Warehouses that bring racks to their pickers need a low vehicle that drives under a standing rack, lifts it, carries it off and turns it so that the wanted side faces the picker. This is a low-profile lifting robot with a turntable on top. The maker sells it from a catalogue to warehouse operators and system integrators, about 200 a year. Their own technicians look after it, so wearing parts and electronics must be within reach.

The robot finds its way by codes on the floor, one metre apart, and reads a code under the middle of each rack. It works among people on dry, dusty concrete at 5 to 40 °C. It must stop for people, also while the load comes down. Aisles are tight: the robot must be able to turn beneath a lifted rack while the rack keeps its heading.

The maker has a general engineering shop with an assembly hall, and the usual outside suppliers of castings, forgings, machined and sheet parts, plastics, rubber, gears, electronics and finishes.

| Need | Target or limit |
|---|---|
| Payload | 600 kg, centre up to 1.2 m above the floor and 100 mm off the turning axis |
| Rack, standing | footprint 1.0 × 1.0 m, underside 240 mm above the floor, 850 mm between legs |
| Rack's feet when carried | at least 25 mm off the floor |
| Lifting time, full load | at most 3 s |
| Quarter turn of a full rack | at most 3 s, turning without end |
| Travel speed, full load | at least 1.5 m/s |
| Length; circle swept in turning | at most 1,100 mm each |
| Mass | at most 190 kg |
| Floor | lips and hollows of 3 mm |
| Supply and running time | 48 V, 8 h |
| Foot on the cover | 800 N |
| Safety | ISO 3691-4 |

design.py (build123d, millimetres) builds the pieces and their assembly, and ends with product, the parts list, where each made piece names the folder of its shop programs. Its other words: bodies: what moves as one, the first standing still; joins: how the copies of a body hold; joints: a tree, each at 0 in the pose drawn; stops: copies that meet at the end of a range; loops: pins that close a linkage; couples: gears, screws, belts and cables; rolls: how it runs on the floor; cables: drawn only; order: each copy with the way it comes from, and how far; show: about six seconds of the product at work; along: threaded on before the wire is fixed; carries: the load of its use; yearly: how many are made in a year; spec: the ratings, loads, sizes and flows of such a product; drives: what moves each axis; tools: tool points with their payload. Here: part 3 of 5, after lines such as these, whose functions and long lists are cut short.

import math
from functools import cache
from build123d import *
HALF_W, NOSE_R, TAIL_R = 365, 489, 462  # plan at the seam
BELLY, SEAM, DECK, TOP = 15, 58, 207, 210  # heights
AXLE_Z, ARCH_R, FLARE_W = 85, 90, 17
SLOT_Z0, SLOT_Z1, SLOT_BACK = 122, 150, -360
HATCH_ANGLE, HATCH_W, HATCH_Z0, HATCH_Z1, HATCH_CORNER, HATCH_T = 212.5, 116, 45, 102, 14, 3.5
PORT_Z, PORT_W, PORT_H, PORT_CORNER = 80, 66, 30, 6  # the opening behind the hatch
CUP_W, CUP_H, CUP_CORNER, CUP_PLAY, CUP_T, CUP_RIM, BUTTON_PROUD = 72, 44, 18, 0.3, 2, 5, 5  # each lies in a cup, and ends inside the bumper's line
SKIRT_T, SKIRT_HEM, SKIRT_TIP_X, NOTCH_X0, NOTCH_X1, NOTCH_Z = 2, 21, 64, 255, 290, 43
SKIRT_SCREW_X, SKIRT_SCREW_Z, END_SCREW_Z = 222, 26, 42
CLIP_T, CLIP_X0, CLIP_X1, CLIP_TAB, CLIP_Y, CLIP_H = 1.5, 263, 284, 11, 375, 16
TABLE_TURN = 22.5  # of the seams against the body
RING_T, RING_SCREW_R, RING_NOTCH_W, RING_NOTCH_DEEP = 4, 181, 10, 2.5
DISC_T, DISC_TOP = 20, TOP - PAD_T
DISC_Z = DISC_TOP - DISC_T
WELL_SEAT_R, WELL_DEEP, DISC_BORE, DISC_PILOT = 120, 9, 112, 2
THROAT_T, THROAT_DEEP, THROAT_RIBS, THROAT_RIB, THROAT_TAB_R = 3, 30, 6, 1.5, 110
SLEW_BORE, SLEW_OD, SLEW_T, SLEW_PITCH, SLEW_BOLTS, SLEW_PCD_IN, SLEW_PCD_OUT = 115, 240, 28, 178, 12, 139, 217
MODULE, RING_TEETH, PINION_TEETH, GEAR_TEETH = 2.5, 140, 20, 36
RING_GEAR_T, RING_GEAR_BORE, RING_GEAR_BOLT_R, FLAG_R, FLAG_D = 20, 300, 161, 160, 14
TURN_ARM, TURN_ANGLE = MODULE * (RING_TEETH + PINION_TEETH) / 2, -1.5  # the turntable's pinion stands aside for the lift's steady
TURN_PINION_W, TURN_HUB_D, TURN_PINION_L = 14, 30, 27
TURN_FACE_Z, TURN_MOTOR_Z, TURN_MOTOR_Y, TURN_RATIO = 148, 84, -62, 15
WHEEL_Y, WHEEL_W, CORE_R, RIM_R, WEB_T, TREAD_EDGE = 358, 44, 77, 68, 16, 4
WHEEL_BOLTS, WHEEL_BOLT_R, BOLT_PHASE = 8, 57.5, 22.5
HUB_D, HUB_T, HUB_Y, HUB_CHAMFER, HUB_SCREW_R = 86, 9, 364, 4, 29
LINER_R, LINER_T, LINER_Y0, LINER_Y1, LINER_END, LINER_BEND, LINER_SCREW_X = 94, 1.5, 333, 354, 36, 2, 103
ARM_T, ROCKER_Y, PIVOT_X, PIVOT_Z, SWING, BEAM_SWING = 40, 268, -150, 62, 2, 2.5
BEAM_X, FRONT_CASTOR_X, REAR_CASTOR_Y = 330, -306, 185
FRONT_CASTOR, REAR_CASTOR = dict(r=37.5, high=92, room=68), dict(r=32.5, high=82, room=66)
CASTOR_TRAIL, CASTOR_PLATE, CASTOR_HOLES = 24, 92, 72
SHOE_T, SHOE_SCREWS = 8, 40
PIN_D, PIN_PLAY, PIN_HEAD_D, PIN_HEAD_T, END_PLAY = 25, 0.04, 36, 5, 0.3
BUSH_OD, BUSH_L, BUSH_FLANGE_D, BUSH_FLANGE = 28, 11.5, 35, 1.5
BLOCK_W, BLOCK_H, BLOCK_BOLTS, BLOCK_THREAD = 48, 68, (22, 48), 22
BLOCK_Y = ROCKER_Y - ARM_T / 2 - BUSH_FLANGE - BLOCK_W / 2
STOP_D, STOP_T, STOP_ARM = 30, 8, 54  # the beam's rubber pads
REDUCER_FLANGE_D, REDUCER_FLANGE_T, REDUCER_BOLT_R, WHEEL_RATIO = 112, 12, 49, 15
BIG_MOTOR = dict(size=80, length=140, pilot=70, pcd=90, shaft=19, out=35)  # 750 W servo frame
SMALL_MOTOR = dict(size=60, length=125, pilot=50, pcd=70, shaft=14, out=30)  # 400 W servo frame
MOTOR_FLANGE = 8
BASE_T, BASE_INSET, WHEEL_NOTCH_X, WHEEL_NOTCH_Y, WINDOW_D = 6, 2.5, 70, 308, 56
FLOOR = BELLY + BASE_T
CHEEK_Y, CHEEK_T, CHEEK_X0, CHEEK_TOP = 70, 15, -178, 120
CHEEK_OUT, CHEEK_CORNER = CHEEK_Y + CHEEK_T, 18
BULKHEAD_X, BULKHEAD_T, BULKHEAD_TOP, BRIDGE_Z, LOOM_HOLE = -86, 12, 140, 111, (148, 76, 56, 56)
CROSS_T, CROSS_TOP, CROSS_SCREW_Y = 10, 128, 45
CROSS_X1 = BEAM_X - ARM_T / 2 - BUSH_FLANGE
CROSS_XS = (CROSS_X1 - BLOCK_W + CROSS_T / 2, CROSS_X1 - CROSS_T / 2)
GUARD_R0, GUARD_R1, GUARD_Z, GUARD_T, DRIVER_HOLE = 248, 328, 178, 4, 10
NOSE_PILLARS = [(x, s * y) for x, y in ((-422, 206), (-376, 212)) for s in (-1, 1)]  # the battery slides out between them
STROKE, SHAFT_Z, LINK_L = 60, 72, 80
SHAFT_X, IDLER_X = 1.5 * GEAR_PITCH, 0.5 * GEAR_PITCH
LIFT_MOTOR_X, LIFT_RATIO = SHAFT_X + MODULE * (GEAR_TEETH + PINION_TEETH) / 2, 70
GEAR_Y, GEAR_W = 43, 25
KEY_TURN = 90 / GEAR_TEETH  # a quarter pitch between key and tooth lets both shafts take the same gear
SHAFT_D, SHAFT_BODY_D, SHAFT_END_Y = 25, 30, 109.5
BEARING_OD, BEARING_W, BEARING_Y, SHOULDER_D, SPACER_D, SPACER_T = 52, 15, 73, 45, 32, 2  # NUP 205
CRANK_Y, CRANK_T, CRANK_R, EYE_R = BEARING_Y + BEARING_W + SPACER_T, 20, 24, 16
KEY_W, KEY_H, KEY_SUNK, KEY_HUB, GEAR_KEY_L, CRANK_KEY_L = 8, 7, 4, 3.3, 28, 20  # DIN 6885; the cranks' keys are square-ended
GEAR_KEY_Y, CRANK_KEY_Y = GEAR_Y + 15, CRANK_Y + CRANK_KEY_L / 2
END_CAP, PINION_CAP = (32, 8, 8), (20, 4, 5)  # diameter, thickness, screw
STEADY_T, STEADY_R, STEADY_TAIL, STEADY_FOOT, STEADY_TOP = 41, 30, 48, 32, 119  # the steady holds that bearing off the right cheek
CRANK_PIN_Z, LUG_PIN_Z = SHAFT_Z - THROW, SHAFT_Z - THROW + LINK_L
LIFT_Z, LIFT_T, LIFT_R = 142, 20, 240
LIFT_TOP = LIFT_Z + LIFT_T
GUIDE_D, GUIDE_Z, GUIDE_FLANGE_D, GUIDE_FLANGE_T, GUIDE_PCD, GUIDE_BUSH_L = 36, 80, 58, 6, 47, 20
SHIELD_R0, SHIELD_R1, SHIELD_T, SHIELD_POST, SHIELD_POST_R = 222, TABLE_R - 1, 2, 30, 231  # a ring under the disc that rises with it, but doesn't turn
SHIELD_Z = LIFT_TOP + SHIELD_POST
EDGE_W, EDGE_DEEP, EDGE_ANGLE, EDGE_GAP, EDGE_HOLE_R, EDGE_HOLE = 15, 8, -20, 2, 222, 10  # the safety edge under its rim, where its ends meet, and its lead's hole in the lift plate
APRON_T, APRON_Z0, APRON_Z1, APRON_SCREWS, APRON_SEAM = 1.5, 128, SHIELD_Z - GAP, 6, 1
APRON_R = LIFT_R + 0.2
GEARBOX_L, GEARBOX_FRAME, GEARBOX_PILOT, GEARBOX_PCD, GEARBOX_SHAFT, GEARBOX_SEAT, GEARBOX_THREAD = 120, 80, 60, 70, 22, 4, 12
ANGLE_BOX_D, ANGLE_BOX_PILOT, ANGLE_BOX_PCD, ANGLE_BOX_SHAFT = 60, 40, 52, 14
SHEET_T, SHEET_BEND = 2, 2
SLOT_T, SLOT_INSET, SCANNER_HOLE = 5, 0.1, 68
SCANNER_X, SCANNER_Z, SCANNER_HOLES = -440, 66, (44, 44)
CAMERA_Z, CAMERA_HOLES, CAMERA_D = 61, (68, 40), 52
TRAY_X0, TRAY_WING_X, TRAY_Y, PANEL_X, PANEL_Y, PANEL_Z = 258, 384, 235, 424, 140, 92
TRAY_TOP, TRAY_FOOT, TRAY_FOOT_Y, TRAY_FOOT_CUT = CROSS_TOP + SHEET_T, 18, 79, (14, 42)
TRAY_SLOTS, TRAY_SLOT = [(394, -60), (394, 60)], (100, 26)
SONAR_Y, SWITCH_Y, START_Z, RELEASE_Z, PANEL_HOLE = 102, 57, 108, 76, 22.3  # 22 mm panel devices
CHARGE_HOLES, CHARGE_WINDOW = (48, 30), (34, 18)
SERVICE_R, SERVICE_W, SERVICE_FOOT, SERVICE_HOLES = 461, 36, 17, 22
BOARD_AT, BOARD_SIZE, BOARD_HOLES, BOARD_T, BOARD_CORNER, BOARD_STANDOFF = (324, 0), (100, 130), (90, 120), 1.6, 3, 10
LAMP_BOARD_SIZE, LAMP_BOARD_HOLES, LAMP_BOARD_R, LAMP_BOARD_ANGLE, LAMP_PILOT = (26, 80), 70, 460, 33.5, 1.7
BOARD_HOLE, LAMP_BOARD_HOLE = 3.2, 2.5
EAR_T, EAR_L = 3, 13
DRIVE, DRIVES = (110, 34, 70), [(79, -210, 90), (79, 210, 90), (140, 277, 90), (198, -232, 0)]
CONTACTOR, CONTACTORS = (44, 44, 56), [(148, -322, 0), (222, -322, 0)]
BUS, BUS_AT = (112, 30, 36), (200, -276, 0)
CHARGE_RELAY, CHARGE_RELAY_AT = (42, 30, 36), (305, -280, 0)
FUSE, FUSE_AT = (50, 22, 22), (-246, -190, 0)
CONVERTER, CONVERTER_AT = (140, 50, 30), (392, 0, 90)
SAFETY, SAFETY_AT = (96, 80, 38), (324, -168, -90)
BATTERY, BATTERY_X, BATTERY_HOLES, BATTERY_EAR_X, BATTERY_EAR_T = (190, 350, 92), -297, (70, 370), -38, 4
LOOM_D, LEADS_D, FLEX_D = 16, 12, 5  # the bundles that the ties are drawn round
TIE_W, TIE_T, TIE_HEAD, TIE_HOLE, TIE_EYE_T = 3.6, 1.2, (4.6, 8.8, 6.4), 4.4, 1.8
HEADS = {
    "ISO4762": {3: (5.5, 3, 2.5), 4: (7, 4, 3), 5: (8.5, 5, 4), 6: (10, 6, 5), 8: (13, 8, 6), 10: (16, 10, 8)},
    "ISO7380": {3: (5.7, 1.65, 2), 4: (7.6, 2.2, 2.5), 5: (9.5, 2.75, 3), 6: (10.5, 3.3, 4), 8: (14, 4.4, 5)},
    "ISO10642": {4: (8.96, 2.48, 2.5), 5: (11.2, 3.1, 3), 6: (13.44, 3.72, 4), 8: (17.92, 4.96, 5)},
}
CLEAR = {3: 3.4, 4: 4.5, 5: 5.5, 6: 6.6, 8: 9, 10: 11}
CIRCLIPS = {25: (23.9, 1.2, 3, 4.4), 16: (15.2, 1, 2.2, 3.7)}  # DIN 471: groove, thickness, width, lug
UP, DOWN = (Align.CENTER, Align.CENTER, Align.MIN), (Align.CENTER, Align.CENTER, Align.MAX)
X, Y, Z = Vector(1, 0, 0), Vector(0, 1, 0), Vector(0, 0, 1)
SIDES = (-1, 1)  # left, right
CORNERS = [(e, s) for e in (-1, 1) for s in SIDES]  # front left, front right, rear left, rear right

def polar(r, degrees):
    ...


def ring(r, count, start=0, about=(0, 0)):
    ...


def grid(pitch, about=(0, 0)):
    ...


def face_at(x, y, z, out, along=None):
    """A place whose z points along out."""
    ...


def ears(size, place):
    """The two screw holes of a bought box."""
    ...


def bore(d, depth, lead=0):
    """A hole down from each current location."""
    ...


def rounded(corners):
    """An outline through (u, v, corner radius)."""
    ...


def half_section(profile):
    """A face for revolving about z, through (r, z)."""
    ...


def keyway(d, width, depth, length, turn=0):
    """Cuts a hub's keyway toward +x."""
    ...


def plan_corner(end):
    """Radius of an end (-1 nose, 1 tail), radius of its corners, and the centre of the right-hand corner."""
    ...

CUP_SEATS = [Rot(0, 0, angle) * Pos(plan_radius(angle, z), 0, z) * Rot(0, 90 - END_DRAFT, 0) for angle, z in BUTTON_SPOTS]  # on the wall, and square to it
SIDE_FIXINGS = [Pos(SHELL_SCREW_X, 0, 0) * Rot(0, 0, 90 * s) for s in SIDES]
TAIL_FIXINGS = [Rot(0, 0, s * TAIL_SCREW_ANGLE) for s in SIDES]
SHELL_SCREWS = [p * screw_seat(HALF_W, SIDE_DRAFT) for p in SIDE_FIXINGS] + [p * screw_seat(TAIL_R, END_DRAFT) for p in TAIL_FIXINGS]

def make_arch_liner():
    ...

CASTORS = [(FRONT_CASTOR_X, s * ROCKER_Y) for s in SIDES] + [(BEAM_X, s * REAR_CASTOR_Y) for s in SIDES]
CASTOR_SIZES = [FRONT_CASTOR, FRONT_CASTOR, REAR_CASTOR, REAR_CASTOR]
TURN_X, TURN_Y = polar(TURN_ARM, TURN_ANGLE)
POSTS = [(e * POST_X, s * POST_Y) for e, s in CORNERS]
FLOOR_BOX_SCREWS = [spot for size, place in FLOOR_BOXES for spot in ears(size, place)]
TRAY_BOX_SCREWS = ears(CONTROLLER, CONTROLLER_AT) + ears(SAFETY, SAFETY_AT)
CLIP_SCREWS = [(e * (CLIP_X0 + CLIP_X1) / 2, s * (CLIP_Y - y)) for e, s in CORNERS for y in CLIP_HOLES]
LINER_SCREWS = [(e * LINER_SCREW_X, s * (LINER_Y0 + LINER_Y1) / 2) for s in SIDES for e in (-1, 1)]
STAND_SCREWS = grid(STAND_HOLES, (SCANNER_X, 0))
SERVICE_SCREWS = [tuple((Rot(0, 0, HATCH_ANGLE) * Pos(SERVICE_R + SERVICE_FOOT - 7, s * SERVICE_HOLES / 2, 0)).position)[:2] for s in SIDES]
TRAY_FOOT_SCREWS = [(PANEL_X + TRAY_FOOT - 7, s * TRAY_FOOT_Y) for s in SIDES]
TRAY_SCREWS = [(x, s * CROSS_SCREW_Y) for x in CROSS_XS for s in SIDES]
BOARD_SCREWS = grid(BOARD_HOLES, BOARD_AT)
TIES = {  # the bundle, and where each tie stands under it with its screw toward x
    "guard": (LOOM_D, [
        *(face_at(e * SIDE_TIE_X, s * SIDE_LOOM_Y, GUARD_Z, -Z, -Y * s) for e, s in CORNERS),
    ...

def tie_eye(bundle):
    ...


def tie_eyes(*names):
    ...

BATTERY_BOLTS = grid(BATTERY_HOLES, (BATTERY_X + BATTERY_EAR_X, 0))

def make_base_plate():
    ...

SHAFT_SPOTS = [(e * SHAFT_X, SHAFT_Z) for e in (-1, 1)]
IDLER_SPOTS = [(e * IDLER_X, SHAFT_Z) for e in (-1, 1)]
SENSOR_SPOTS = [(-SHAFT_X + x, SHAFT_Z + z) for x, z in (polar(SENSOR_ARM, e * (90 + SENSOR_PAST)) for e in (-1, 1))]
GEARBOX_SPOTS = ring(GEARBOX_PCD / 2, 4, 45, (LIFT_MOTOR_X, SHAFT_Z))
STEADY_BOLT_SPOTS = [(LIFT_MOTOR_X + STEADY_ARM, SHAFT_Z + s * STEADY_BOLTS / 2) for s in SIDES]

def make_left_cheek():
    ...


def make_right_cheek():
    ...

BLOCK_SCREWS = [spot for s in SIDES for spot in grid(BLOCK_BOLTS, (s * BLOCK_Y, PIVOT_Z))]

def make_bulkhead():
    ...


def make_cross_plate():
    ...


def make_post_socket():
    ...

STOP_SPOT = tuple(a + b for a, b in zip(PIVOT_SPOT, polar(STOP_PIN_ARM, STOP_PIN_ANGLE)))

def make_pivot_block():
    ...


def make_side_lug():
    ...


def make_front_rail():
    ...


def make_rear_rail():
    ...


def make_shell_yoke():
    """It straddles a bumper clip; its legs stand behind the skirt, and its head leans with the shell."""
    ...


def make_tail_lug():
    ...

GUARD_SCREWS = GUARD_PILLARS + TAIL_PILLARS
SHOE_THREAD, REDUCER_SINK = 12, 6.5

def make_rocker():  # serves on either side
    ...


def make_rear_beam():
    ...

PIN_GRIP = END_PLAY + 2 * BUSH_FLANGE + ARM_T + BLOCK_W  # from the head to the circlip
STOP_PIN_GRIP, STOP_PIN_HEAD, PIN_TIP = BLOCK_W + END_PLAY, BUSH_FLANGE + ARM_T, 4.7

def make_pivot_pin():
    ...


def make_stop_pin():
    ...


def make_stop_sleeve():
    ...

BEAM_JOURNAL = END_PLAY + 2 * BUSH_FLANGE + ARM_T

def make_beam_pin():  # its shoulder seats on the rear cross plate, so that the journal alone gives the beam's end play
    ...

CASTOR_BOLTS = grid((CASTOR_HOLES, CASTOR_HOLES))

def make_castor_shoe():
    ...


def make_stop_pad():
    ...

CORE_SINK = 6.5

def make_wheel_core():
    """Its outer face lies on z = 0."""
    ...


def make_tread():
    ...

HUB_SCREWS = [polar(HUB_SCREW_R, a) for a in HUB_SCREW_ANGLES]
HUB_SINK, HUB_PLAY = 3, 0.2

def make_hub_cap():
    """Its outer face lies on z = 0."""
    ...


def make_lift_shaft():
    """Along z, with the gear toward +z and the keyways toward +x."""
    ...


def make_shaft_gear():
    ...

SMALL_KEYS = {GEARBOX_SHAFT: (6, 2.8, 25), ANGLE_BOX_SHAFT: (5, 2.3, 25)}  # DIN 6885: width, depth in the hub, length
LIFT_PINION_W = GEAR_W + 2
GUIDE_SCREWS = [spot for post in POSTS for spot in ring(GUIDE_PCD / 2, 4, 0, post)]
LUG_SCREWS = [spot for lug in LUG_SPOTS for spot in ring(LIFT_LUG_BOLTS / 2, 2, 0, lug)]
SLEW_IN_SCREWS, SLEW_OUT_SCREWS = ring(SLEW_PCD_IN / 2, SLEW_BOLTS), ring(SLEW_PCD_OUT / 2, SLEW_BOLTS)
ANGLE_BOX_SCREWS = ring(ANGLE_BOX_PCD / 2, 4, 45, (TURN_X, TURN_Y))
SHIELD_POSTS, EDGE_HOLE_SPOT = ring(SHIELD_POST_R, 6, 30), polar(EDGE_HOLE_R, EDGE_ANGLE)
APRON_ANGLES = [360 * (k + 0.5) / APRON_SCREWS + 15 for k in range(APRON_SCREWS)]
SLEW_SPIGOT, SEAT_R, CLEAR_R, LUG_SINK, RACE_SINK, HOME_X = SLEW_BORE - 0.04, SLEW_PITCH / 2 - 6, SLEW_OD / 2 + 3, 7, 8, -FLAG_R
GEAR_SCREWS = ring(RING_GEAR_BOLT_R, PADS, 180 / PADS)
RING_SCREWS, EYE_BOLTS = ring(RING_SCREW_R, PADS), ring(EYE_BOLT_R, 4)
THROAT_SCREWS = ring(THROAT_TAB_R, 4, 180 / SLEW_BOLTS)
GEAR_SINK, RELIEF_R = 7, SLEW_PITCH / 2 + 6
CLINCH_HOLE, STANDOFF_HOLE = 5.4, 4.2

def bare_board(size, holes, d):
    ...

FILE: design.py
def make_lamp_board():
    return bare_board(LAMP_BOARD_SIZE, [(0, s * LAMP_BOARD_HOLES / 2) for s in SIDES], LAMP_BOARD_HOLE)


# ======================= Bought parts, to their catalogue sizes =======================
@cache
def make_screw(standard, d, length):
    across, high, key = HEADS[standard][d]
    head = {
        "ISO4762": [(across / 2, 0), (across / 2, high - 0.1 * d), (across / 2 - 0.1 * d, high), (0, high)],
        "ISO7380": [(across / 2, 0), (across / 2, 0.15 * high), (0.45 * across, 0.4 * high), (0.35 * across, 0.75 * high), (0.2 * across, high), (0, high)],
        "ISO10642": [(across / 2, 0), (0, 0)],
    }[standard]
    sunk_head = standard == "ISO10642"
    with BuildPart() as screw:
        revolve(half_section([(0, -length), (d / 2 - 0.1 * d, -length), (d / 2, 0.1 * d - length), (d / 2, -high * sunk_head), *head]), Axis.Z)
        with BuildSketch(Plane.XY.offset(0 if sunk_head else high)):
            RegularPolygon(key / 2, 6, major_radius=False)
        extrude(amount=-0.6 * high, mode=Mode.SUBTRACT)
    return screw.part


def make_tapping_screw():
    with BuildPart() as screw:
        revolve(half_section([(0, -6.5), (0.2, -6.5), (1.1, -4.7), (1.1, 0), (2.1, 0), (2.1, 1.1), (1.4, 1.8), (0, 1.8)]), Axis.Z)
    return screw.part


def make_ring(inside, outside, length):
    """A washer, a bearing's ring or a plain bush."""
    with BuildPart() as piece:
        Cylinder(outside / 2, length, align=UP)
        Cylinder(inside / 2, length, align=UP, mode=Mode.SUBTRACT)
    return piece.part


def make_rod(d, length, edge):
    with BuildPart() as rod:
        Cylinder(d / 2, length, align=UP)
        chamfer(rod.edges().filter_by(GeomType.CIRCLE), edge)
    return rod.part


def make_flanged_bush(inside, outside, length, flange):
    wall = (outside - inside) / 2
    with BuildPart() as bush:
        revolve(half_section([(inside / 2, wall - length), (outside / 2 - 0.2, wall - length), (outside / 2, wall - length + 0.6), (outside / 2, 0), (flange / 2, 0), (flange / 2, wall), (inside / 2 + 0.6 * wall, wall), (inside / 2, 0.4 * wall)]), Axis.Z)
    return bush.part


def make_circlip(d):
    groove, thick, wide, lug = CIRCLIPS[d]
    with BuildPart() as clip_ring:
        with BuildSketch():
            with Locations((0, 0.2 * wide)):
                Circle(groove / 2 + 0.8 * wide)
            Rectangle(3 * lug, groove, align=(Align.CENTER, Align.MAX))
            Circle(groove / 2 + lug, mode=Mode.INTERSECT)
            Circle(groove / 2, mode=Mode.SUBTRACT)
            Rectangle(lug, groove, align=(Align.CENTER, Align.MAX), mode=Mode.SUBTRACT)
            with Locations(*[(s * lug, -groove / 2 - lug / 4) for s in SIDES]):
                Circle(lug / 4.5, mode=Mode.SUBTRACT)
        extrude(amount=thick)
    return clip_ring.part


def make_key(length, round_ends=True):
    with BuildPart() as key:
        with BuildSketch():
            (SlotOverall if round_ends else Rectangle)(length, KEY_W)
        extrude(amount=KEY_H)
    return key.part


def make_nut(d, flats, high):
    with BuildPart() as nut:
        with BuildSketch():
            RegularPolygon(flats / 2, 6, major_radius=False)
            Circle(d / 2, mode=Mode.SUBTRACT)
        extrude(amount=high)
    return nut.part


def make_clinch_nut():
    with BuildPart() as nut:
        revolve(half_section([(2, -0.9), (CLINCH_HOLE / 2, -0.9), (CLINCH_HOLE / 2, 0), (3.95, 0), (3.95, 2), (2, 2)]), Axis.Z)
    return nut.part


def tie_rise(bundle):
    return (bundle + TIE_T + TIE_HEAD[2]) / 2


def make_tie(bundle):
    """Drawn closed round a bundle along y; its eye lies on z = 0, toward +x."""
    r = bundle / 2
    with BuildPart() as tie:
        with BuildSketch(Plane.XZ):
            with Locations((0, tie_rise(bundle))):
                Circle(r + TIE_T)
                Rectangle(r + TIE_T, r + TIE_T, align=(Align.MIN, Align.MAX))
                Circle(r, mode=Mode.SUBTRACT)
        extrude(amount=TIE_W / 2, both=True)
        with Locations((r, 0, 0)):
            Box(*TIE_HEAD, align=(Align.MIN, Align.CENTER, Align.MIN))
        with BuildSketch():
            with Locations((tie_eye(bundle), 0)):
                Circle(TIE_HOLE)
                Rectangle(TIE_HOLE + 1, 1.4 * TIE_HOLE, align=(Align.MAX, Align.CENTER))
                Circle(TIE_HOLE / 2, mode=Mode.SUBTRACT)
        extrude(amount=TIE_EYE_T)
    return tie.part


def make_grommet():
    """It lines a slot in the tray, whose underside lies on z = 0."""
    with BuildPart() as grommet:
        for z, high, grow in ((-1.5, 1.5, 4), (0, SHEET_T, 0), (SHEET_T, 1.5, 4)):
            with BuildSketch(Plane.XY.offset(z)):
                SlotOverall(TRAY_SLOT[0] + grow, TRAY_SLOT[1] + grow, rotation=90)
                SlotOverall(TRAY_SLOT[0] - 3, TRAY_SLOT[1] - 3, rotation=90, mode=Mode.SUBTRACT)
            extrude(amount=high)
    return grommet.part


def make_camera_standoff():
    with BuildPart() as standoff:
        with BuildSketch():
            RegularPolygon(3.5, 6, major_radius=False)
        extrude(amount=CAMERA_Z - FLOOR)
        Cylinder(2, BASE_T, align=DOWN)
        with Locations((0, 0, CAMERA_Z - FLOOR)):
            bore(4, 10)
    return standoff.part


HEXAGON_STANDOFF_MALE_M = 3  # both threads, major diameter
HEXAGON_STANDOFF_MALE_PITCH = 0.5  # thread pitch
HEXAGON_STANDOFF_MALE_L = 30  # length of the hexagon, the height that it gives
HEXAGON_STANDOFF_MALE_STUD = 6  # stud length
HEXAGON_STANDOFF_MALE_AF = 5.5  # width across flats
HEXAGON_STANDOFF_MALE_DEPTH = 6  # female thread depth


def make_hexagon_standoff_male_standoff():
    up, down = (Align.CENTER, Align.CENTER, Align.MIN), (Align.CENTER, Align.CENTER, Align.MAX)
    with BuildPart() as standoff:
        Cylinder(0.59 * HEXAGON_STANDOFF_MALE_AF, HEXAGON_STANDOFF_MALE_L, align=up)
        chamfer(standoff.edges().filter_by(GeomType.CIRCLE), 0.08 * HEXAGON_STANDOFF_MALE_AF)  # turned ends, which cut the hexagon's corners
        with BuildSketch():
            RegularPolygon(HEXAGON_STANDOFF_MALE_AF / 2, 6, major_radius=False, rotation=30)
        extrude(amount=HEXAGON_STANDOFF_MALE_L, mode=Mode.INTERSECT)
        with Locations((0, 0, HEXAGON_STANDOFF_MALE_L)):
            Cylinder(HEXAGON_STANDOFF_MALE_M / 2, HEXAGON_STANDOFF_MALE_DEPTH, align=down, mode=Mode.SUBTRACT)  # female thread, at its major diameter
        Cylinder(HEXAGON_STANDOFF_MALE_M / 2 - 0.65 * HEXAGON_STANDOFF_MALE_PITCH, 1.5 * HEXAGON_STANDOFF_MALE_PITCH, align=down)  # undercut
        with Locations((0, 0, -1.5 * HEXAGON_STANDOFF_MALE_PITCH)):
            Cylinder(HEXAGON_STANDOFF_MALE_M / 2, HEXAGON_STANDOFF_MALE_STUD - 1.5 * HEXAGON_STANDOFF_MALE_PITCH, align=down)  # stud
        chamfer(standoff.edges().group_by(Axis.Z)[0], 0.6 * HEXAGON_STANDOFF_MALE_PITCH)
    return standoff.part


def keyed_shaft(d, z0, z1, key_length):
    """A shaft end with its key toward +x."""
    width, depth = (6, 2.8) if d > 17 else (5, 2.3)
    with Locations((0, 0, z0)):
        Cylinder(d / 2, z1 - z0, align=UP)
    with Locations((0, 0, z1 - 1)):
        Box(d / 2 + depth - 0.3, width, key_length, align=(Align.MIN, Align.CENTER, Align.MAX))


MOTOR_PLUG = (16, 16, 20)


def motor_plugs(frame):
    """The angled plugs for power with brake, and for the encoder."""
    return [(frame["size"] / 2 + 7, 0, z - frame["length"]) for z in (52, 12)]


def make_motor_case(frame):
    """The flange lies on z = 0; brake and encoder are in the tail."""
    size, length = frame["size"], frame["length"]
    with BuildPart() as case:
        with BuildSketch():
            RectangleRounded(size, size, 5)
        extrude(amount=-length)
        with BuildSketch(Plane.XY.offset(-MOTOR_FLANGE)):
            with PolarLocations(frame["pcd"] / 2 + 10, 4, 45):
                SlotOverall(32, 12)
        extrude(amount=-length, mode=Mode.SUBTRACT)
        for z in (28, 66):  # the seams of encoder and brake
            with BuildSketch(Plane.XY.offset(z - length)):
                Rectangle(size, size)
                Rectangle(size - 2, size - 2, mode=Mode.SUBTRACT)
            extrude(amount=1, mode=Mode.SUBTRACT)
        Cylinder(frame["pilot"] / 2 - 0.02, 3, align=UP)
        with Locations(*ring(frame["pcd"] / 2, 4, 45)):
            bore(CLEAR[5], MOTOR_FLANGE)
        with Locations((0, 0, 3)):
            bore(frame["shaft"] + 0.1, length - 30)
        with Locations(*motor_plugs(frame)):
            Box(*MOTOR_PLUG)
    return case.part


def make_motor_rotor(frame):
    with BuildPart() as rotor:
        keyed_shaft(frame["shaft"], 33.2 - frame["length"], frame["out"], 20)
    return rotor.part


INPUT_D, INPUT_GAP = 30, 6  # a gearbox's input hub, and its distance from the motor's flange


def make_input_shaft(frame, length):
    """The input hub and sun shaft of a gearbox; the motor's flange lies on z = 0."""
    d = frame["shaft"]
    with BuildPart() as hub:
        with Locations((0, 0, INPUT_GAP)):
            Cylinder(INPUT_D / 2, length - INPUT_GAP, align=UP)
        Cylinder(d / 2, frame["out"] + 0.2, align=UP, mode=Mode.SUBTRACT)
        keyway(d, *((6, 2.8) if d > 17 else (5, 2.3)), frame["out"] + 0.2)
    return hub.part


ROCKER_OUT = ROCKER_Y + ARM_T / 2

OUTPUT_FACE, NOSE_END = WHEEL_Y - WEB_T - ROCKER_OUT, HUB_Y - HUB_T - ROCKER_OUT
DRUM_FLOOR = OUTPUT_FACE - REDUCER_FLANGE_T


def make_reducer_case():
    """The rocker's outer face lies on z = 0."""
    with BuildPart() as case:
        Cylinder(BIG_MOTOR["pilot"] / 2 - 0.02, 30, align=DOWN)
        Cylinder(REDUCER_FLANGE_D / 2, REDUCER_FLANGE_T, align=UP)
        Cylinder(36, DRUM_FLOOR - 0.2, align=UP)
        with Locations((0, 0, DRUM_FLOOR)):
            bore(INPUT_D + 0.1, 100)
        with Locations(*[(x, y, REDUCER_FLANGE_T) for x, y in ring(REDUCER_BOLT_R, 8, BOLT_PHASE)]):
            bore(6, REDUCER_FLANGE_T)
    return case.part


def make_reducer_output():
    z0, nose = REDUCER_FLANGE_T + 1, HUB_D / 2 - 0.02
    with BuildPart() as drum:
        revolve(half_section([(36.05, z0), (50, z0), (50, DRUM_FLOOR), (65, DRUM_FLOOR), (65, OUTPUT_FACE), (nose, OUTPUT_FACE), (nose, NOSE_END - 1), (nose - 1, NOSE_END), (0, NOSE_END), (0, DRUM_FLOOR), (36.05, DRUM_FLOOR)]), Axis.Z)
        with Locations(*[(x, y, OUTPUT_FACE) for x, y in ring(WHEEL_BOLT_R, WHEEL_BOLTS, BOLT_PHASE)]):
            bore(6, REDUCER_FLANGE_T)
        with Locations(*[(x, y, NOSE_END) for x, y in HUB_SCREWS]):
            bore(3, 9)
    return drum.part


def make_gearbox_case():
    """The output flange lies on z = 0."""
    size = BIG_MOTOR["size"]
    with BuildPart() as case:
        Cylinder(GEARBOX_FRAME / 2, GEARBOX_L - 20, align=DOWN)
        Cylinder(GEARBOX_PILOT / 2 - 0.02, GEARBOX_SEAT - 1, align=UP)
        with Locations(*ring(GEARBOX_PCD / 2, 4, 45)):
            bore(6, GEARBOX_THREAD)
        with BuildSketch(Plane.XY.offset(-GEARBOX_L)):
            RectangleRounded(size + 2, size + 2, 5)
        extrude(amount=24)
        with Locations((0, 0, GEARBOX_SEAT)):
            bore(INPUT_D + 0.1, GEARBOX_L + GEARBOX_SEAT)
        with Locations(face_at(0, 0, -GEARBOX_L, -Z)):
            bore(BIG_MOTOR["pilot"], 4)
            with Locations(*ring(BIG_MOTOR["pcd"] / 2, 4, 45)):
                bore(5, 15)
    return case.part


LIFT_COLLAR, TURN_COLLAR = CHEEK_OUT - GEAR_Y - GEAR_W - 1, LIFT_TOP + 4 + TURN_PINION_W - TURN_PINION_L - TURN_FACE_Z
OUTPUT_IN = 44  # how far an output shaft is drawn into its gearbox


def make_output_shaft(d, collar, width, thread, inside=OUTPUT_IN):
    with BuildPart() as shaft:
        with Locations((0, 0, 3)):
            Cylinder(INPUT_D / 2, inside + 3, align=DOWN)
        Cylinder(d / 2 + 2.5, collar, align=UP)
        keyed_shaft(d, collar, collar + width - 0.5, SMALL_KEYS[d][2])
        with Locations((0, 0, collar + width - 0.5)):
            bore(thread, 2.5 * thread)
    return shaft.part


ANGLE_DROP = TURN_FACE_Z - TURN_MOTOR_Z


def make_angle_box_case():
    """The output flange lies on z = 0, the motor comes from -y."""
    size = SMALL_MOTOR["size"]
    with BuildPart() as case:
        Cylinder(ANGLE_BOX_D / 2, ANGLE_DROP, align=DOWN)
        with BuildSketch(Plane.XZ.offset(-size / 2 - 1)):
            with Locations((0, -ANGLE_DROP)):
                RectangleRounded(size + 2, size + 2, 5)
        extrude(amount=size / 2 + 1 - TURN_MOTOR_Y)
        Cylinder(ANGLE_BOX_PILOT / 2 - 0.02, 3, align=UP)
        with Locations((0, 0, 3)):
            bore(INPUT_D + 0.1, ANGLE_DROP + 3)
        with Locations(*ring(ANGLE_BOX_PCD / 2, 4, 45)):
            bore(5, 10)
        with Locations(face_at(0, TURN_MOTOR_Y, -ANGLE_DROP, -Y)):
            bore(SMALL_MOTOR["pilot"], 4)
            bore(INPUT_D + 0.1, 10.2 - TURN_MOTOR_Y)
            with Locations(*ring(SMALL_MOTOR["pcd"] / 2, 4, 45)):
                bore(5, 15)
    return case.part


def make_slew_ring(inside, outside, spots):
    with BuildPart() as race:
        add(make_ring(inside, outside, SLEW_T))
        with Locations(*[(x, y, SLEW_T) for x, y in spots]):
            bore(8, SLEW_T)
    return race.part


CASTOR_T, FORK_T, CASTOR_W = 8, 12, 56


def make_castor_plate(size):
    """It stands as fitted, with the floor on z = 0."""
    with BuildPart() as plate:
        with BuildSketch(Plane.XY.offset(size["high"])):
            RectangleRounded(CASTOR_PLATE, CASTOR_PLATE, 10)
            with Locations(*CASTOR_BOLTS):
                Circle(CLEAR[8] / 2, mode=Mode.SUBTRACT)
            Circle(8.05, mode=Mode.SUBTRACT)
        extrude(amount=-CASTOR_T)
    return plate.part


def make_castor_fork(size):
    race, r = size["high"] - CASTOR_T, size["r"]
    with BuildPart() as fork:
        with Locations((0, 0, race)):
            Cylinder(31, 7, align=DOWN)
            Cylinder(8, CASTOR_T - 1, align=UP)
        extrude(Plane.XZ * rounded([(-26, race - 1, 0), (CASTOR_TRAIL - 10, r - 13, 9), (CASTOR_TRAIL + 14, r - 13, 9), (28, race - 1, 0)]), amount=FORK_T / 2, both=True)
        with Locations(face_at(CASTOR_TRAIL, FORK_T / 2, r, Y)):
            bore(12.1, FORK_T)
    return fork.part


def make_castor_wheels(size):
    with BuildPart() as wheels:
        for s in SIDES:
            revolve(Plane.XZ * rounded([(0, s * (FORK_T / 2 + 0.2), 0), (size["r"], s * (FORK_T / 2 + 0.2), 2), (size["r"], s * CASTOR_W / 2, 3), (0, s * CASTOR_W / 2, 0)]), Axis.Z)
        Cylinder(6, CASTOR_W)
    return wheels.part


PLUG_D, PLUG_H = 12, 8


def plug_row(size, count, y=0):
    """Sockets along the top of a bought box."""
    return [((k + 0.5) * size[0] / count - size[0] / 2, y, size[2]) for k in range(count)]


DRIVE_PLUGS, CONTACTOR_PLUGS, FUSE_PLUGS, CHARGE_RELAY_PLUGS = plug_row(DRIVE, 6), plug_row(CONTACTOR, 3), plug_row(FUSE, 2), plug_row(CHARGE_RELAY, 3)
BUS_PLUGS, CONVERTER_PLUGS = plug_row(BUS, 6, -8) + plug_row(BUS, 6, 8), plug_row(CONVERTER, 7)[2::2]
CONTROLLER_WAYS, SAFETY_WAYS, SAFETY_BACK_PLUGS = 6, 14, [(x, SAFETY[1] / 2, SAFETY[2] / 2) for x, _, _ in plug_row(SAFETY, 4)]


def make_box(size, plugs, fins=0):
    """A bought electric unit with two ears, keyed plugs on top and cooling ribs along its sides."""
    length, width, high = size
    with BuildPart() as unit:
        with BuildSketch():
            RectangleRounded(length, width, 4)
        extrude(amount=high)
        with BuildSketch():
            RectangleRounded(length + 2 * EAR_L, min(width - 8, 40), 4)
            with Locations(*ears(size, (0, 0, 0))):
                Circle(CLEAR[4] / 2, mode=Mode.SUBTRACT)
        extrude(amount=EAR_T)
        if fins:
            with Locations(*[((k + 0.5) * (length - 12) / fins - length / 2 + 6, s * width / 2, EAR_T + 3) for k in range(fins) for s in SIDES]):
                Box(5, 8, high, align=UP, mode=Mode.SUBTRACT)
        with Locations(*plugs):
            Box(PLUG_D, PLUG_D, PLUG_H, align=UP)
    return unit.part


def make_flat_box(size, count, behind=()):
    """The same with its plugs in the end that faces -y, and some behind, for the low room on the tray."""
    with BuildPart() as unit:
        add(make_box(size, [(0, 0, 0)], 0))
        with Locations(*[face_at(*spot, -Y) for spot in side_plugs(size, count)], *[face_at(*spot, Y) for spot in behind]):
            Box(PLUG_D, PLUG_D, PLUG_H, align=UP)
    return unit.part


def side_plugs(size, count):
    return [(x, -size[1] / 2, z) for z in (12, size[2] - 10) for x, _, _ in plug_row(size, count // 2)]


BATTERY_PLUGS = [(40, y, BATTERY[2]) for y in (-120, -90, 120)] + [(-20, -150, BATTERY[2])]  # plus, minus, CAN and charging
BATTERY_HANDLE = (20, 130, 10)


def make_battery():
    with BuildPart() as pack:
        Box(*BATTERY, align=UP)
        fillet(pack.edges().filter_by(Axis.Z), 6)
        with BuildSketch():
            with Locations((BATTERY_EAR_X, 0)):
                RectangleRounded(BATTERY_HOLES[0] + 24, BATTERY_HOLES[1] + 18, 5)
                with Locations(*grid(BATTERY_HOLES)):
                    Circle(CLEAR[6] / 2, mode=Mode.SUBTRACT)
        extrude(amount=BATTERY_EAR_T)
        with Locations(*BATTERY_PLUGS):
            Cylinder(8, PLUG_H, align=UP)
        with Locations((0, 0, BATTERY[2])):  # a strap handle, which rises when it is pulled
            Box(*BATTERY_HANDLE, align=UP)
            Box(BATTERY_HANDLE[0], BATTERY_HANDLE[1] - 30, BATTERY_HANDLE[2] - 3, align=UP, mode=Mode.SUBTRACT)
    return pack.part


SCANNER_BODY, SCANNER_PLUGS = (72, 72, SLOT_Z0 - SLOT_T - SCANNER_Z - 1), [(10, s * 36, 24) for s in SIDES]


def make_scanner():
    with BuildPart() as scanner:
        Box(*SCANNER_BODY, align=UP)
        fillet(scanner.edges().filter_by(Axis.Z), 10)
        neck, top = SLOT_Z0 - SCANNER_Z + 1, SLOT_Z1 - SCANNER_Z - 1
        revolve(half_section([(0, 10), (27, 10), (27, neck), (22, neck + 1), (32, top - 5), (32, top), (0, top)]), Axis.Z)
        with Locations(*[face_at(x, y, 0, -Z) for x, y in grid(SCANNER_HOLES)]):
            bore(4, 9)
        with Locations(*[face_at(x, y, z, Y * math.copysign(1, y)) for x, y, z in SCANNER_PLUGS]):
            Cylinder(7, PLUG_H, align=UP)
    return scanner.part


CAMERA_FLANGE, CAMERA_PLUG = 4, (0, -25, -20)


def make_camera():
    """It looks along +z from its flange, through a ring of lamps."""
    with BuildPart() as camera:
        with BuildSketch():
            RectangleRounded(CAMERA_HOLES[0] + 12, 56, 4)
            with Locations(*grid(CAMERA_HOLES)):
                Circle(CLEAR[4] / 2, mode=Mode.SUBTRACT)
        extrude(amount=-CAMERA_FLANGE)
        Box(50, 50, 34, align=DOWN)
        revolve(half_section([(0, 0), (CAMERA_D / 2, 0), (CAMERA_D / 2, 18), (CAMERA_D / 2 - 2, 18), (14, 10), (10, 10), (10, 15), (0, 16)]), Axis.Z)
        with Locations(face_at(*CAMERA_PLUG, -Y)):
            Cylinder(6, PLUG_H, align=UP)
    return camera.part


SENSOR_L, SENSOR_GAP = 45, 1.2  # the gap is set by the thread
BARREL_D, BARREL_L, BEZEL_H = 22, 26, 4


def make_panel_device(face):
    """A 22 mm device that goes into its hole from the front, which lies on z = 0."""
    with BuildPart() as device:
        Cylinder(14.5, BEZEL_H, align=UP)
        chamfer(device.edges().group_by(Axis.Z)[-1], 1)
        Cylinder(BARREL_D / 2, BARREL_L, align=DOWN)
        with Locations((0, 0, BEZEL_H)):
            if face == "socket":
                Box(12, 9, 14, align=DOWN, mode=Mode.SUBTRACT)
            elif face == "inlet":
                with Locations(*ring(4, 2)):
                    bore(4, 14)
            elif face == "sonar":
                bore(16, 1)
            elif face == "selector":
                Box(20, 6, 12, align=UP)
            else:
                bore(18.1, BEZEL_H)
    return device.part


EMERGENCY_STOP_D = 16  # threaded body in the hole
EMERGENCY_STOP_COLLAR = 20  # collar diameter
EMERGENCY_STOP_COLLAR_H = 5  # collar height
EMERGENCY_STOP_HEAD = 30  # mushroom head diameter
EMERGENCY_STOP_HEAD_H = 14  # head height
EMERGENCY_STOP_RISE = 27  # head's top above the panel
EMERGENCY_STOP_TRAVEL = 4  # travel to the latch
EMERGENCY_STOP_PANEL = 2  # panel thickness that it is drawn for
EMERGENCY_STOP_MAX_PANEL = 3.5  # thickest panel
EMERGENCY_STOP_NUT = 20  # fixing ring diameter
EMERGENCY_STOP_NUT_H = 4  # fixing ring height
EMERGENCY_STOP_DEEP = 28  # depth behind the panel's front, without solder tabs
EMERGENCY_STOP_BLOCK_W = 8.8  # width of one contact block
EMERGENCY_STOP_BLOCK_L = 17.8  # length of the contact blocks
EMERGENCY_STOP_BLOCKS = 2  # contact blocks side by side
EMERGENCY_STOP_TERM_W = 2.8  # solder tab's width
EMERGENCY_STOP_TERM_T = 0.5  # solder tab's thickness
EMERGENCY_STOP_TERM_L = 6  # solder tab's length


def make_emergency_stop_body():
    with BuildPart() as body:
        Cylinder(EMERGENCY_STOP_COLLAR / 2, EMERGENCY_STOP_COLLAR_H, align=(Align.CENTER, Align.CENTER, Align.MIN))
        fillet(body.edges().group_by(Axis.Z)[-1], 1.2)
        Cylinder(EMERGENCY_STOP_D / 2, EMERGENCY_STOP_MAX_PANEL + EMERGENCY_STOP_NUT_H + 2, rotation=(180, 0, 0), align=(Align.CENTER, Align.CENTER, Align.MIN))
        with Locations((0, 0, EMERGENCY_STOP_COLLAR_H)):
            Cylinder(0.41 * EMERGENCY_STOP_D + 0.15, 2 * EMERGENCY_STOP_TRAVEL + 2, mode=Mode.SUBTRACT)  # the head's stem slides here
    return body.part


def make_emergency_stop_head():
    with BuildPart() as head:
        with Locations((0, 0, EMERGENCY_STOP_RISE - EMERGENCY_STOP_HEAD_H / 2)):
            Cylinder(EMERGENCY_STOP_HEAD / 2, EMERGENCY_STOP_HEAD_H)
        fillet(head.edges().group_by(Axis.Z)[-1], 0.5 * EMERGENCY_STOP_HEAD_H)
        fillet(head.edges().group_by(Axis.Z)[0], 1.5)
        with Locations((0, 0, EMERGENCY_STOP_COLLAR_H - 0.8)):
            Cylinder(0.41 * EMERGENCY_STOP_D, EMERGENCY_STOP_RISE - EMERGENCY_STOP_COLLAR_H - 2, align=(Align.CENTER, Align.CENTER, Align.MIN))
        with BuildSketch(Plane.XY.offset(EMERGENCY_STOP_RISE)):  # arrows that show the way to turn
            for a in (0, 120, 240):
                SlotArc(CenterArc((0, 0), 0.19 * EMERGENCY_STOP_HEAD, a, 60), 0.035 * EMERGENCY_STOP_HEAD)
                with Locations(Pos(*polar(0.19 * EMERGENCY_STOP_HEAD, a)) * Rot(0, 0, a + 30)):
                    RegularPolygon(0.07 * EMERGENCY_STOP_HEAD, 3)
        extrude(amount=-0.7, mode=Mode.SUBTRACT)
    return head.part


def make_emergency_stop_nut():
    with BuildPart() as nut:
        with Locations((0, 0, -EMERGENCY_STOP_PANEL - EMERGENCY_STOP_NUT_H / 2)):
            Cylinder(EMERGENCY_STOP_NUT / 2, EMERGENCY_STOP_NUT_H)
            with PolarLocations(EMERGENCY_STOP_NUT / 2, 12):
                Cylinder(0.05 * EMERGENCY_STOP_NUT, EMERGENCY_STOP_NUT_H, mode=Mode.SUBTRACT)
            Cylinder(EMERGENCY_STOP_D / 2, EMERGENCY_STOP_NUT_H, mode=Mode.SUBTRACT)
    return nut.part


def make_emergency_stop_contacts():
    top = -EMERGENCY_STOP_MAX_PANEL - EMERGENCY_STOP_NUT_H - 2
    with BuildPart() as contacts:
        with Locations((0, 0, top - 3)):
            Box(EMERGENCY_STOP_COLLAR, EMERGENCY_STOP_COLLAR, 6)  # coupling on the body's end
        fillet(contacts.edges().filter_by(Axis.Z), 2)
        with Locations((0, 0, (top - 6 - EMERGENCY_STOP_DEEP) / 2)):
            with GridLocations(EMERGENCY_STOP_BLOCK_W, 0, EMERGENCY_STOP_BLOCKS, 1):
                Box(EMERGENCY_STOP_BLOCK_W - 0.3, EMERGENCY_STOP_BLOCK_L, EMERGENCY_STOP_DEEP + top - 6)
        with Locations((0, 0, -EMERGENCY_STOP_DEEP - EMERGENCY_STOP_TERM_L / 2)):
            with GridLocations(EMERGENCY_STOP_BLOCK_W, EMERGENCY_STOP_BLOCK_L - 1.6 * EMERGENCY_STOP_TERM_W, EMERGENCY_STOP_BLOCKS, 2):
                Box(EMERGENCY_STOP_TERM_W, EMERGENCY_STOP_TERM_T, EMERGENCY_STOP_TERM_L)
    return contacts.part


ISOLATOR_L, ISOLATOR_STUDS = 38, (-9, 9)


def make_isolator():
    """It goes into its hole from behind; the panel's back lies on z = 0."""
    with BuildPart() as switch:
        Cylinder(19, ISOLATOR_L - PLUG_H, align=DOWN)
        Cylinder(BARREL_D / 2, 12, align=UP)
        Box(20, 6, 28, align=UP)
        with Locations(*[(0, y) for y in ISOLATOR_STUDS]):
            Cylinder(4, ISOLATOR_L, align=DOWN)
    return switch.part


CHARGE_BLOCK, CHARGE_STRIP, CHARGE_SUNK, CHARGE_POLES = (42, 62, 16), (11, 50, 5), 3, ring(10, 2)


def make_charge_block():
    """The panel lies on z = 0; x is upright."""
    with BuildPart() as block:
        Box(*CHARGE_BLOCK, align=UP)
        chamfer(block.edges().group_by(Axis.Z)[-1], 2)
        Box(CHARGE_WINDOW[1] - 4, CHARGE_WINDOW[0] - 6, PLUG_H + SHEET_T, align=DOWN)
        with Locations(*[face_at(x, y, 0, -Z) for y, x in grid(CHARGE_HOLES)]):
            bore(4, 9)
        with Locations(*[(x, y, CHARGE_BLOCK[2] - CHARGE_SUNK) for x, y in CHARGE_POLES]):
            Box(*CHARGE_STRIP, align=UP, mode=Mode.SUBTRACT)
    return block.part


def make_charge_strip():
    with BuildPart() as contact:
        Box(*CHARGE_STRIP, align=UP)
        chamfer(contact.edges().group_by(Axis.Z)[-1], 1)
    return contact.part


# ======================= Where the copies lie =======================
def on_floor(spots, z, out=Z):
    return [face_at(x, y, z, out) for x, y in spots]


def upright(x, y, z, out):
    """A place whose z points along out and whose y points up."""
    return face_at(x, y, z, out, Z.cross(out))


def across(x, y, z, side=1):
    """A place whose z points to one side of the robot and whose x points up."""
    return face_at(x, y, z, Y * side, Z)


def axle(side, y):
    return face_at(0, side * y, AXLE_Z, Y * side)


def spots_on(place, spots, z=0):
    return [place * Pos(u, v, z) for u, v in spots]


def stands(place, z=FLOOR):
    return Pos(place[0], place[1], z) * Rot(0, 0, place[2])


def on_panel(y, depth=0, out=X, z=PANEL_Z):
    return face_at(PANEL_X - depth, y, z, out)


PIVOTS = [face_at(PIVOT_X, s * ROCKER_Y, PIVOT_Z, Y * s) for s in SIDES] + [face_at(BEAM_X, 0, PIVOT_Z, X)]  # z points away from the frame
FLIP = Rot(180, 0, 0)
BLOCKS = [Pos(0, s * BLOCK_Y, 0) for s in SIDES]
STOP_PINS = [face_at(STOP_SPOT[0], s * (BLOCK_Y + BLOCK_W / 2), STOP_SPOT[1], -Y * s) for s in SIDES]
SHOES = [Pos(x, y, size["high"]) * Rot(0, 0, 90 * (x > 0)) for (x, y), size in zip(CASTORS, CASTOR_SIZES)]
BEAM_PIN = face_at(CROSS_X1 + BEAM_JOURNAL, 0, PIVOT_Z, -X)
WHEEL_MOTORS = [axle(s, ROCKER_Y - ARM_T / 2) for s in SIDES]
PINION_TURN = -KEY_TURN * GEAR_TEETH / PINION_TEETH
LIFT_BOX = across(LIFT_MOTOR_X, CHEEK_OUT, SHAFT_Z, -1)
LIFT_OUTPUT = LIFT_BOX * Rot(0, 0, -PINION_TURN)
LIFT_MOTOR = LIFT_BOX * Pos(0, 0, -GEARBOX_L)
STEADY_EYE = across(LIFT_MOTOR_X, CHEEK_Y - STEADY_T, SHAFT_Z)
TURN_BOX = Pos(TURN_X, TURN_Y, TURN_FACE_Z)
TURN_OUTPUT = TURN_BOX * Rot(0, 0, 180 + TURN_ANGLE + 180 / PINION_TEETH - (TABLE_TURN - TURN_ANGLE) * RING_TEETH / PINION_TEETH)
TURN_MOTOR = face_at(TURN_X, TURN_Y + TURN_MOTOR_Y, TURN_MOTOR_Z, Y, -X)
BIG_MOTORS = [*WHEEL_MOTORS, LIFT_MOTOR]
TABLE = Rot(0, 0, TABLE_TURN)
SERVICE = Rot(0, 0, HATCH_ANGLE) * Pos(SERVICE_R, 0, FLOOR)
CHARGE_SOCKET, SERVICE_SOCKET = SERVICE * face_at(0, 0, PORT_Z - FLOOR, X), on_panel(SONAR_Y, z=RELEASE_Z)
SONARS = [on_panel(s * SONAR_Y, z=START_Z) for s in SIDES]
LIFT_EDGE = Pos(0, 0, SHIELD_Z) * Rot(0, 0, EDGE_ANGLE)
CAMERAS = [Pos(0, 0, CAMERA_Z) * Rot(0, 180, 0), Pos(0, 0, LIFT_Z) * Rot(0, 0, 90)]
SENSORS = [*(face_at(x, SENSOR_GAP - CRANK_Y, z, Y) for x, z in SENSOR_SPOTS), face_at(HOME_X, 0, DISC_Z - RING_GEAR_T - SENSOR_GAP, -Z)]
SENSOR_NUTS = [*(face_at(x, -CHEEK_Y, z, Y) for x, z in SENSOR_SPOTS), face_at(HOME_X, 0, LIFT_Z, -Z)]
LINK_PINS = [across(e * SHAFT_X, s * (CRANK_Y + CRANK_T), z, s) for z in (CRANK_PIN_Z, LUG_PIN_Z) for e, s in CORNERS]
LIFT_LUGS = [across(e * SHAFT_X, s * CRANK_Y, LUG_PIN_Z, s) for e, s in CORNERS]
SHAFT_ENDS = [across(e * SHAFT_X, s * (CRANK_Y + CRANK_T), SHAFT_Z, s) for e, s in CORNERS]
STUB_ENDS = [across(x, CHEEK_OUT, z) for x, z in IDLER_SPOTS]
LIFT_PINION_END, TURN_PINION_END = LIFT_OUTPUT * Pos(0, 0, LIFT_COLLAR + LIFT_PINION_W), TURN_OUTPUT * Pos(0, 0, TURN_COLLAR + TURN_PINION_L)
END_CAPS = [*SHAFT_ENDS, *STUB_ENDS, LIFT_PINION_END, face_at(CROSS_X1 - BLOCK_W, 0, PIVOT_Z, -X)]
SIDE_LUGS = [upright(e * SKIRT_SCREW_X, s * (HALF_W - SKIRT_T - BASE_T), FLOOR, Y * s) for e, s in CORNERS]
SKIRT_SCREWS = [p for e in (-1, 1) for p in (*(face_at(e * SKIRT_SCREW_X, s * HALF_W, SKIRT_SCREW_Z, Y * s) for s in SIDES), face_at(e * plan_corner(e)[0], 0, END_SCREW_Z, X * e))]
CLIPS = {(e, s): Pos(e * (CLIP_X0 + CLIP_X1) / 2, s * CLIP_Y, FLOOR) * Rot(0, 0, 90 - 90 * s) for e, s in CORNERS}
STOP_PADS = [(BEAM_X, s * STOP_ARM) for s in SIDES]
STOP_BUTTONS = [seat * Pos(0, 0, BUTTON_PROUD - EMERGENCY_STOP_RISE) for seat in CUP_SEATS]
WASHER = (6.4, 18, 1.6)  # ISO 7093 M6
START_SWITCH, RELEASE_SWITCH = on_panel(SWITCH_Y, z=START_Z), on_panel(SWITCH_Y, z=RELEASE_Z)
TIE_KINDS = {LOOM_D: "Loom tie", LEADS_D: "Lead tie", FLEX_D: "Flex tie"}

CAP, BUTTON, SUNK = "ISO4762", "ISO7380", "ISO10642"
SCREWS = {  # standard, thread, length and places
    "Block bolt": (CAP, 10, 30, [face_at(BULKHEAD_X + BULKHEAD_T, y, z, X) for y, z in BLOCK_SCREWS]),
    "Reducer bolt": (CAP, 6, 45, [p for s in SIDES for p in spots_on(axle(s, ROCKER_Y - ARM_T / 2) * FLIP, ring(REDUCER_BOLT_R, 8, BOLT_PHASE), -REDUCER_SINK)]),
    "Motor screw": (CAP, 5, 20, [p for place, frame in (*((m, BIG_MOTOR) for m in BIG_MOTORS), (TURN_MOTOR, SMALL_MOTOR)) for p in spots_on(place * FLIP, ring(frame["pcd"] / 2, 4, 45), MOTOR_FLANGE)]),
    "Shoe screw": (SUNK, 6, 20, [p for shoe in SHOES for p in spots_on(shoe * FLIP, ring(SHOE_SCREWS / 2, 2))]),
    "Castor bolt": (BUTTON, 8, 16, [p for shoe in SHOES for p in spots_on(shoe * FLIP, CASTOR_BOLTS, CASTOR_T)]),
    "Wheel bolt": (CAP, 6, 20, [p for s in SIDES for p in spots_on(axle(s, WHEEL_Y), ring(WHEEL_BOLT_R, WHEEL_BOLTS, BOLT_PHASE), -CORE_SINK)]),
    "Hub screw": (CAP, 3, 12, [p for s in SIDES for p in spots_on(axle(s, HUB_Y), HUB_SCREWS, -HUB_SINK)]),
    "End screw": (SUNK, END_CAP[2], 20, [p * Pos(0, 0, END_CAP[1]) for p in END_CAPS]),
    "Pinion screw": (SUNK, PINION_CAP[2], 12, [TURN_PINION_END * Pos(0, 0, PINION_CAP[1])]),
    "Gearbox bolt": (SUNK, 6, 25, [face_at(x, CHEEK_Y, z, -Y) for x, z in GEARBOX_SPOTS]),
    "Steady bolt": (CAP, 8, 55, [face_at(x, CHEEK_Y - STEADY_T, z, -Y) for x, z in STEADY_BOLT_SPOTS]),
    "Angle box screw": (BUTTON, 5, 22, on_floor(ANGLE_BOX_SCREWS, LIFT_TOP)),
    "Lug bolt": (CAP, 8, 20, on_floor(LUG_SCREWS, LIFT_TOP - LUG_SINK)),
    "Guide screw": (CAP, 5, 16, on_floor(GUIDE_SCREWS, LIFT_TOP + GUIDE_FLANGE_T)),
    "Inner race bolt": (CAP, 8, 25, on_floor(SLEW_IN_SCREWS, LIFT_Z + RACE_SINK, -Z)),
    "Outer race bolt": (CAP, 8, 25, spots_on(TABLE, SLEW_OUT_SCREWS, DISC_TOP - WELL_DEEP)),
    "Gear bolt": (CAP, 6, 25, spots_on(TABLE, GEAR_SCREWS, DISC_TOP - GEAR_SINK)),
    "Ring screw": (BUTTON, 4, 10, spots_on(TABLE, RING_SCREWS, DISC_TOP + RING_T - RING_NOTCH_DEEP)),
    "Throat screw": (BUTTON, 4, 10, spots_on(TABLE, THROAT_SCREWS, DISC_TOP - WELL_DEEP + THROAT_T)),
    "Apron screw": (BUTTON, 4, 10, [Rot(0, 0, a) * face_at(APRON_R + APRON_T, 0, LIFT_Z + LIFT_T / 2, X) for a in APRON_ANGLES]),
    "Shield screw": (BUTTON, 3, 6, on_floor(SHIELD_POSTS, SHIELD_Z + SHIELD_T)),
    "Camera screw": (CAP, 4, 12, [p for camera in CAMERAS for p in spots_on(camera * FLIP, grid(CAMERA_HOLES), CAMERA_FLANGE)]),
    "Guard screw": (SUNK, 4, 12, on_floor(GUARD_SCREWS, GUARD_Z + GUARD_T)),
    "Shell screw": (BUTTON, 4, 10, SHELL_SCREWS),
    "Nose screw": (BUTTON, 6, 16, on_floor(NOSE_PILLARS, SLOT_Z0 + WASHER[2])),
    "Tie screw": (BUTTON, 4, 6, [eye * Pos(0, 0, TIE_EYE_T) for eye in tie_eyes(*TIES)]),
    "Skirt screw": (BUTTON, 4, 8, SKIRT_SCREWS),
    "Clip screw": (BUTTON, 4, 6, on_floor(CLIP_SCREWS, FLOOR + CLIP_T)),
    "Liner screw": (BUTTON, 4, 6, on_floor(LINER_SCREWS, FLOOR + LINER_T)),
    "Unit screw": (CAP, 4, 8, on_floor(FLOOR_BOX_SCREWS, FLOOR + EAR_T) + on_floor(TRAY_BOX_SCREWS, TRAY_TOP + EAR_T)),
    "Bracket screw": (CAP, 4, 8, on_floor(STAND_SCREWS + SERVICE_SCREWS + TRAY_FOOT_SCREWS, FLOOR + SHEET_T) + on_floor(TRAY_SCREWS, TRAY_TOP)),
    "Scanner screw": (CAP, 4, 8, on_floor(grid(SCANNER_HOLES, (SCANNER_X, 0)), SCANNER_Z - SHEET_T, -Z)),
    "Charge screw": (CAP, 4, 8, [face_at(PANEL_X - SHEET_T, y, z, -X) for y, z in grid(CHARGE_HOLES, (0, PANEL_Z))]),
    "Battery bolt": (CAP, 6, 10, on_floor(BATTERY_BOLTS, FLOOR + BATTERY_EAR_T)),
    "Board screw": (CAP, 3, 6, on_floor(BOARD_SCREWS, CROSS_TOP + BOARD_STANDOFF + BOARD_T)),
}


def copies(places, piece):
    return [place * piece for place in places]


def screws(name):
    return copies(SCREWS[name][3], make_screw(*SCREWS[name][:3]))


def ties(bundle):
    return copies([place for d, places in TIES.values() if d == bundle for place in places], make_tie(bundle))


if __name__ == "__main__":
    here = Location()

    bearings = [across(e * SHAFT_X, s * BEARING_Y, SHAFT_Z, s) for e, s in CORNERS]
    gears = lambda spots: [across(x, GEAR_Y, z) * Rot(0, 0, -KEY_TURN) for x, z in spots]
    key_at = lambda x, y: face_at(x, y, SHAFT_Z + SHAFT_D / 2 - KEY_SUNK, Z, Y)
    bushes = [p * turn * Pos(0, 0, ARM_T / 2) for p in PIVOTS for turn in (here, FLIP)] + [across(x, GEAR_Y + GEAR_W * (s > 0), z, s) for x, z in IDLER_SPOTS for s in SIDES]
    pivot_pins = [p * Pos(0, 0, ARM_T / 2 + BUSH_FLANGE + END_PLAY) * FLIP for p in PIVOTS[:2]]
    castor_axles = [across(x + CASTOR_TRAIL, y, size["r"]) for (x, y), size in zip(CASTORS, CASTOR_SIZES)]
    assembly = Compound(children=[
        Pos(0, 0, BELLY) * make_base_plate(),  # Base plate-1
        Pos(0, -CHEEK_Y, 0) * make_left_cheek(),  # Left cheek-1
        Pos(0, CHEEK_Y, 0) * make_right_cheek(),  # Right cheek-1
        Pos(BULKHEAD_X, 0, 0) * make_bulkhead(),  # Bulkhead-1
        *copies([Pos(x, 0, 0) for x in CROSS_XS], make_cross_plate()),  # Cross plate
        *copies(on_floor(POSTS, FLOOR), make_post_socket()),  # Post socket
        *copies(SIDE_LUGS, make_side_lug()),  # Side lug
        Rot(0, 0, 180) * make_front_rail(),  # Front rail-1
        here * make_rear_rail(),  # Rear rail-1
        *copies(SIDE_FIXINGS, make_shell_yoke()),  # Shell yoke
        *copies(TAIL_FIXINGS, make_tail_lug()),  # Tail lug
        *copies(on_floor(STOP_PADS, FLOOR), make_stop_pad()),  # Stop pad
        *copies(BLOCKS, make_pivot_block()),  # Pivot block
        *copies([Pos(0, s * ROCKER_Y, 0) for s in SIDES], make_rocker()),  # Rocker
        Pos(BEAM_X, 0, 0) * make_rear_beam(),  # Rear beam-1
        *copies(bushes, make_flanged_bush(PIN_D, BUSH_OD, BUSH_L, BUSH_FLANGE_D)),  # Bush
        *copies(pivot_pins, make_pivot_pin()),  # Pivot pin
        BEAM_PIN * make_beam_pin(),  # Beam pin-1
        *copies(STOP_PINS, make_stop_pin()),  # Stop pin
        *copies([p * Pos(0, 0, -STOP_PIN_HEAD) for p in STOP_PINS], make_stop_sleeve()),  # Stop sleeve
        *copies([p * Pos(0, 0, grip) for pins, grip in ((pivot_pins, PIN_GRIP), (STOP_PINS, STOP_PIN_GRIP)) for p in pins], make_circlip(PIN_D)),  # Pivot circlip
        *copies(SHOES, make_castor_shoe()),  # Castor shoe
        *copies(on_floor(CASTORS[:2], 0), make_castor_plate(FRONT_CASTOR)),  # Front castor plate
        *copies(on_floor(CASTORS[:2], 0), make_castor_fork(FRONT_CASTOR)),  # Front castor fork
        *copies(castor_axles[:2], make_castor_wheels(FRONT_CASTOR)),  # Front castor wheels
        *copies(on_floor(CASTORS[2:], 0), make_castor_plate(REAR_CASTOR)),  # Castor plate
        *copies(on_floor(CASTORS[2:], 0), make_castor_fork(REAR_CASTOR)),  # Castor fork
        *copies(castor_axles[2:], make_castor_wheels(REAR_CASTOR)),  # Castor wheels
        *copies(WHEEL_MOTORS, make_motor_case(BIG_MOTOR)),  # Servo motor
        *copies(WHEEL_MOTORS, make_motor_rotor(BIG_MOTOR)),  # Servo rotor
        LIFT_MOTOR * make_motor_case(BIG_MOTOR),  # Lift motor-1
        LIFT_MOTOR * make_motor_rotor(BIG_MOTOR),  # Lift rotor-1
        *copies([axle(s, ROCKER_OUT) for s in SIDES], make_reducer_case()),  # Hub reducer
        *copies(WHEEL_MOTORS, make_input_shaft(BIG_MOTOR, ARM_T + DRUM_FLOOR - 0.2)),  # Reducer input
        *copies([axle(s, ROCKER_OUT) for s in SIDES], make_reducer_output()),  # Reducer output
        *copies([axle(s, WHEEL_Y) for s in SIDES], make_wheel_core()),  # Wheel core
        *copies([axle(s, WHEEL_Y) for s in SIDES], make_tread()),  # Tread
        *copies([axle(s, HUB_Y) for s in SIDES], make_hub_cap()),  # Hub cap
        *copies([Pos(0, s * (LINER_Y0 + LINER_Y1) / 2, 0) for s in SIDES], make_arch_liner()),  # Arch liner
        *copies([across(x, 0, z) for x, z in SHAFT_SPOTS], make_lift_shaft()),  # Lift shaft
        *copies(gears(SHAFT_SPOTS), make_shaft_gear()),  # Shaft gear
        *copies([key_at(x, GEAR_KEY_Y) for x, z in SHAFT_SPOTS], make_key(GEAR_KEY_L)),  # Gear key
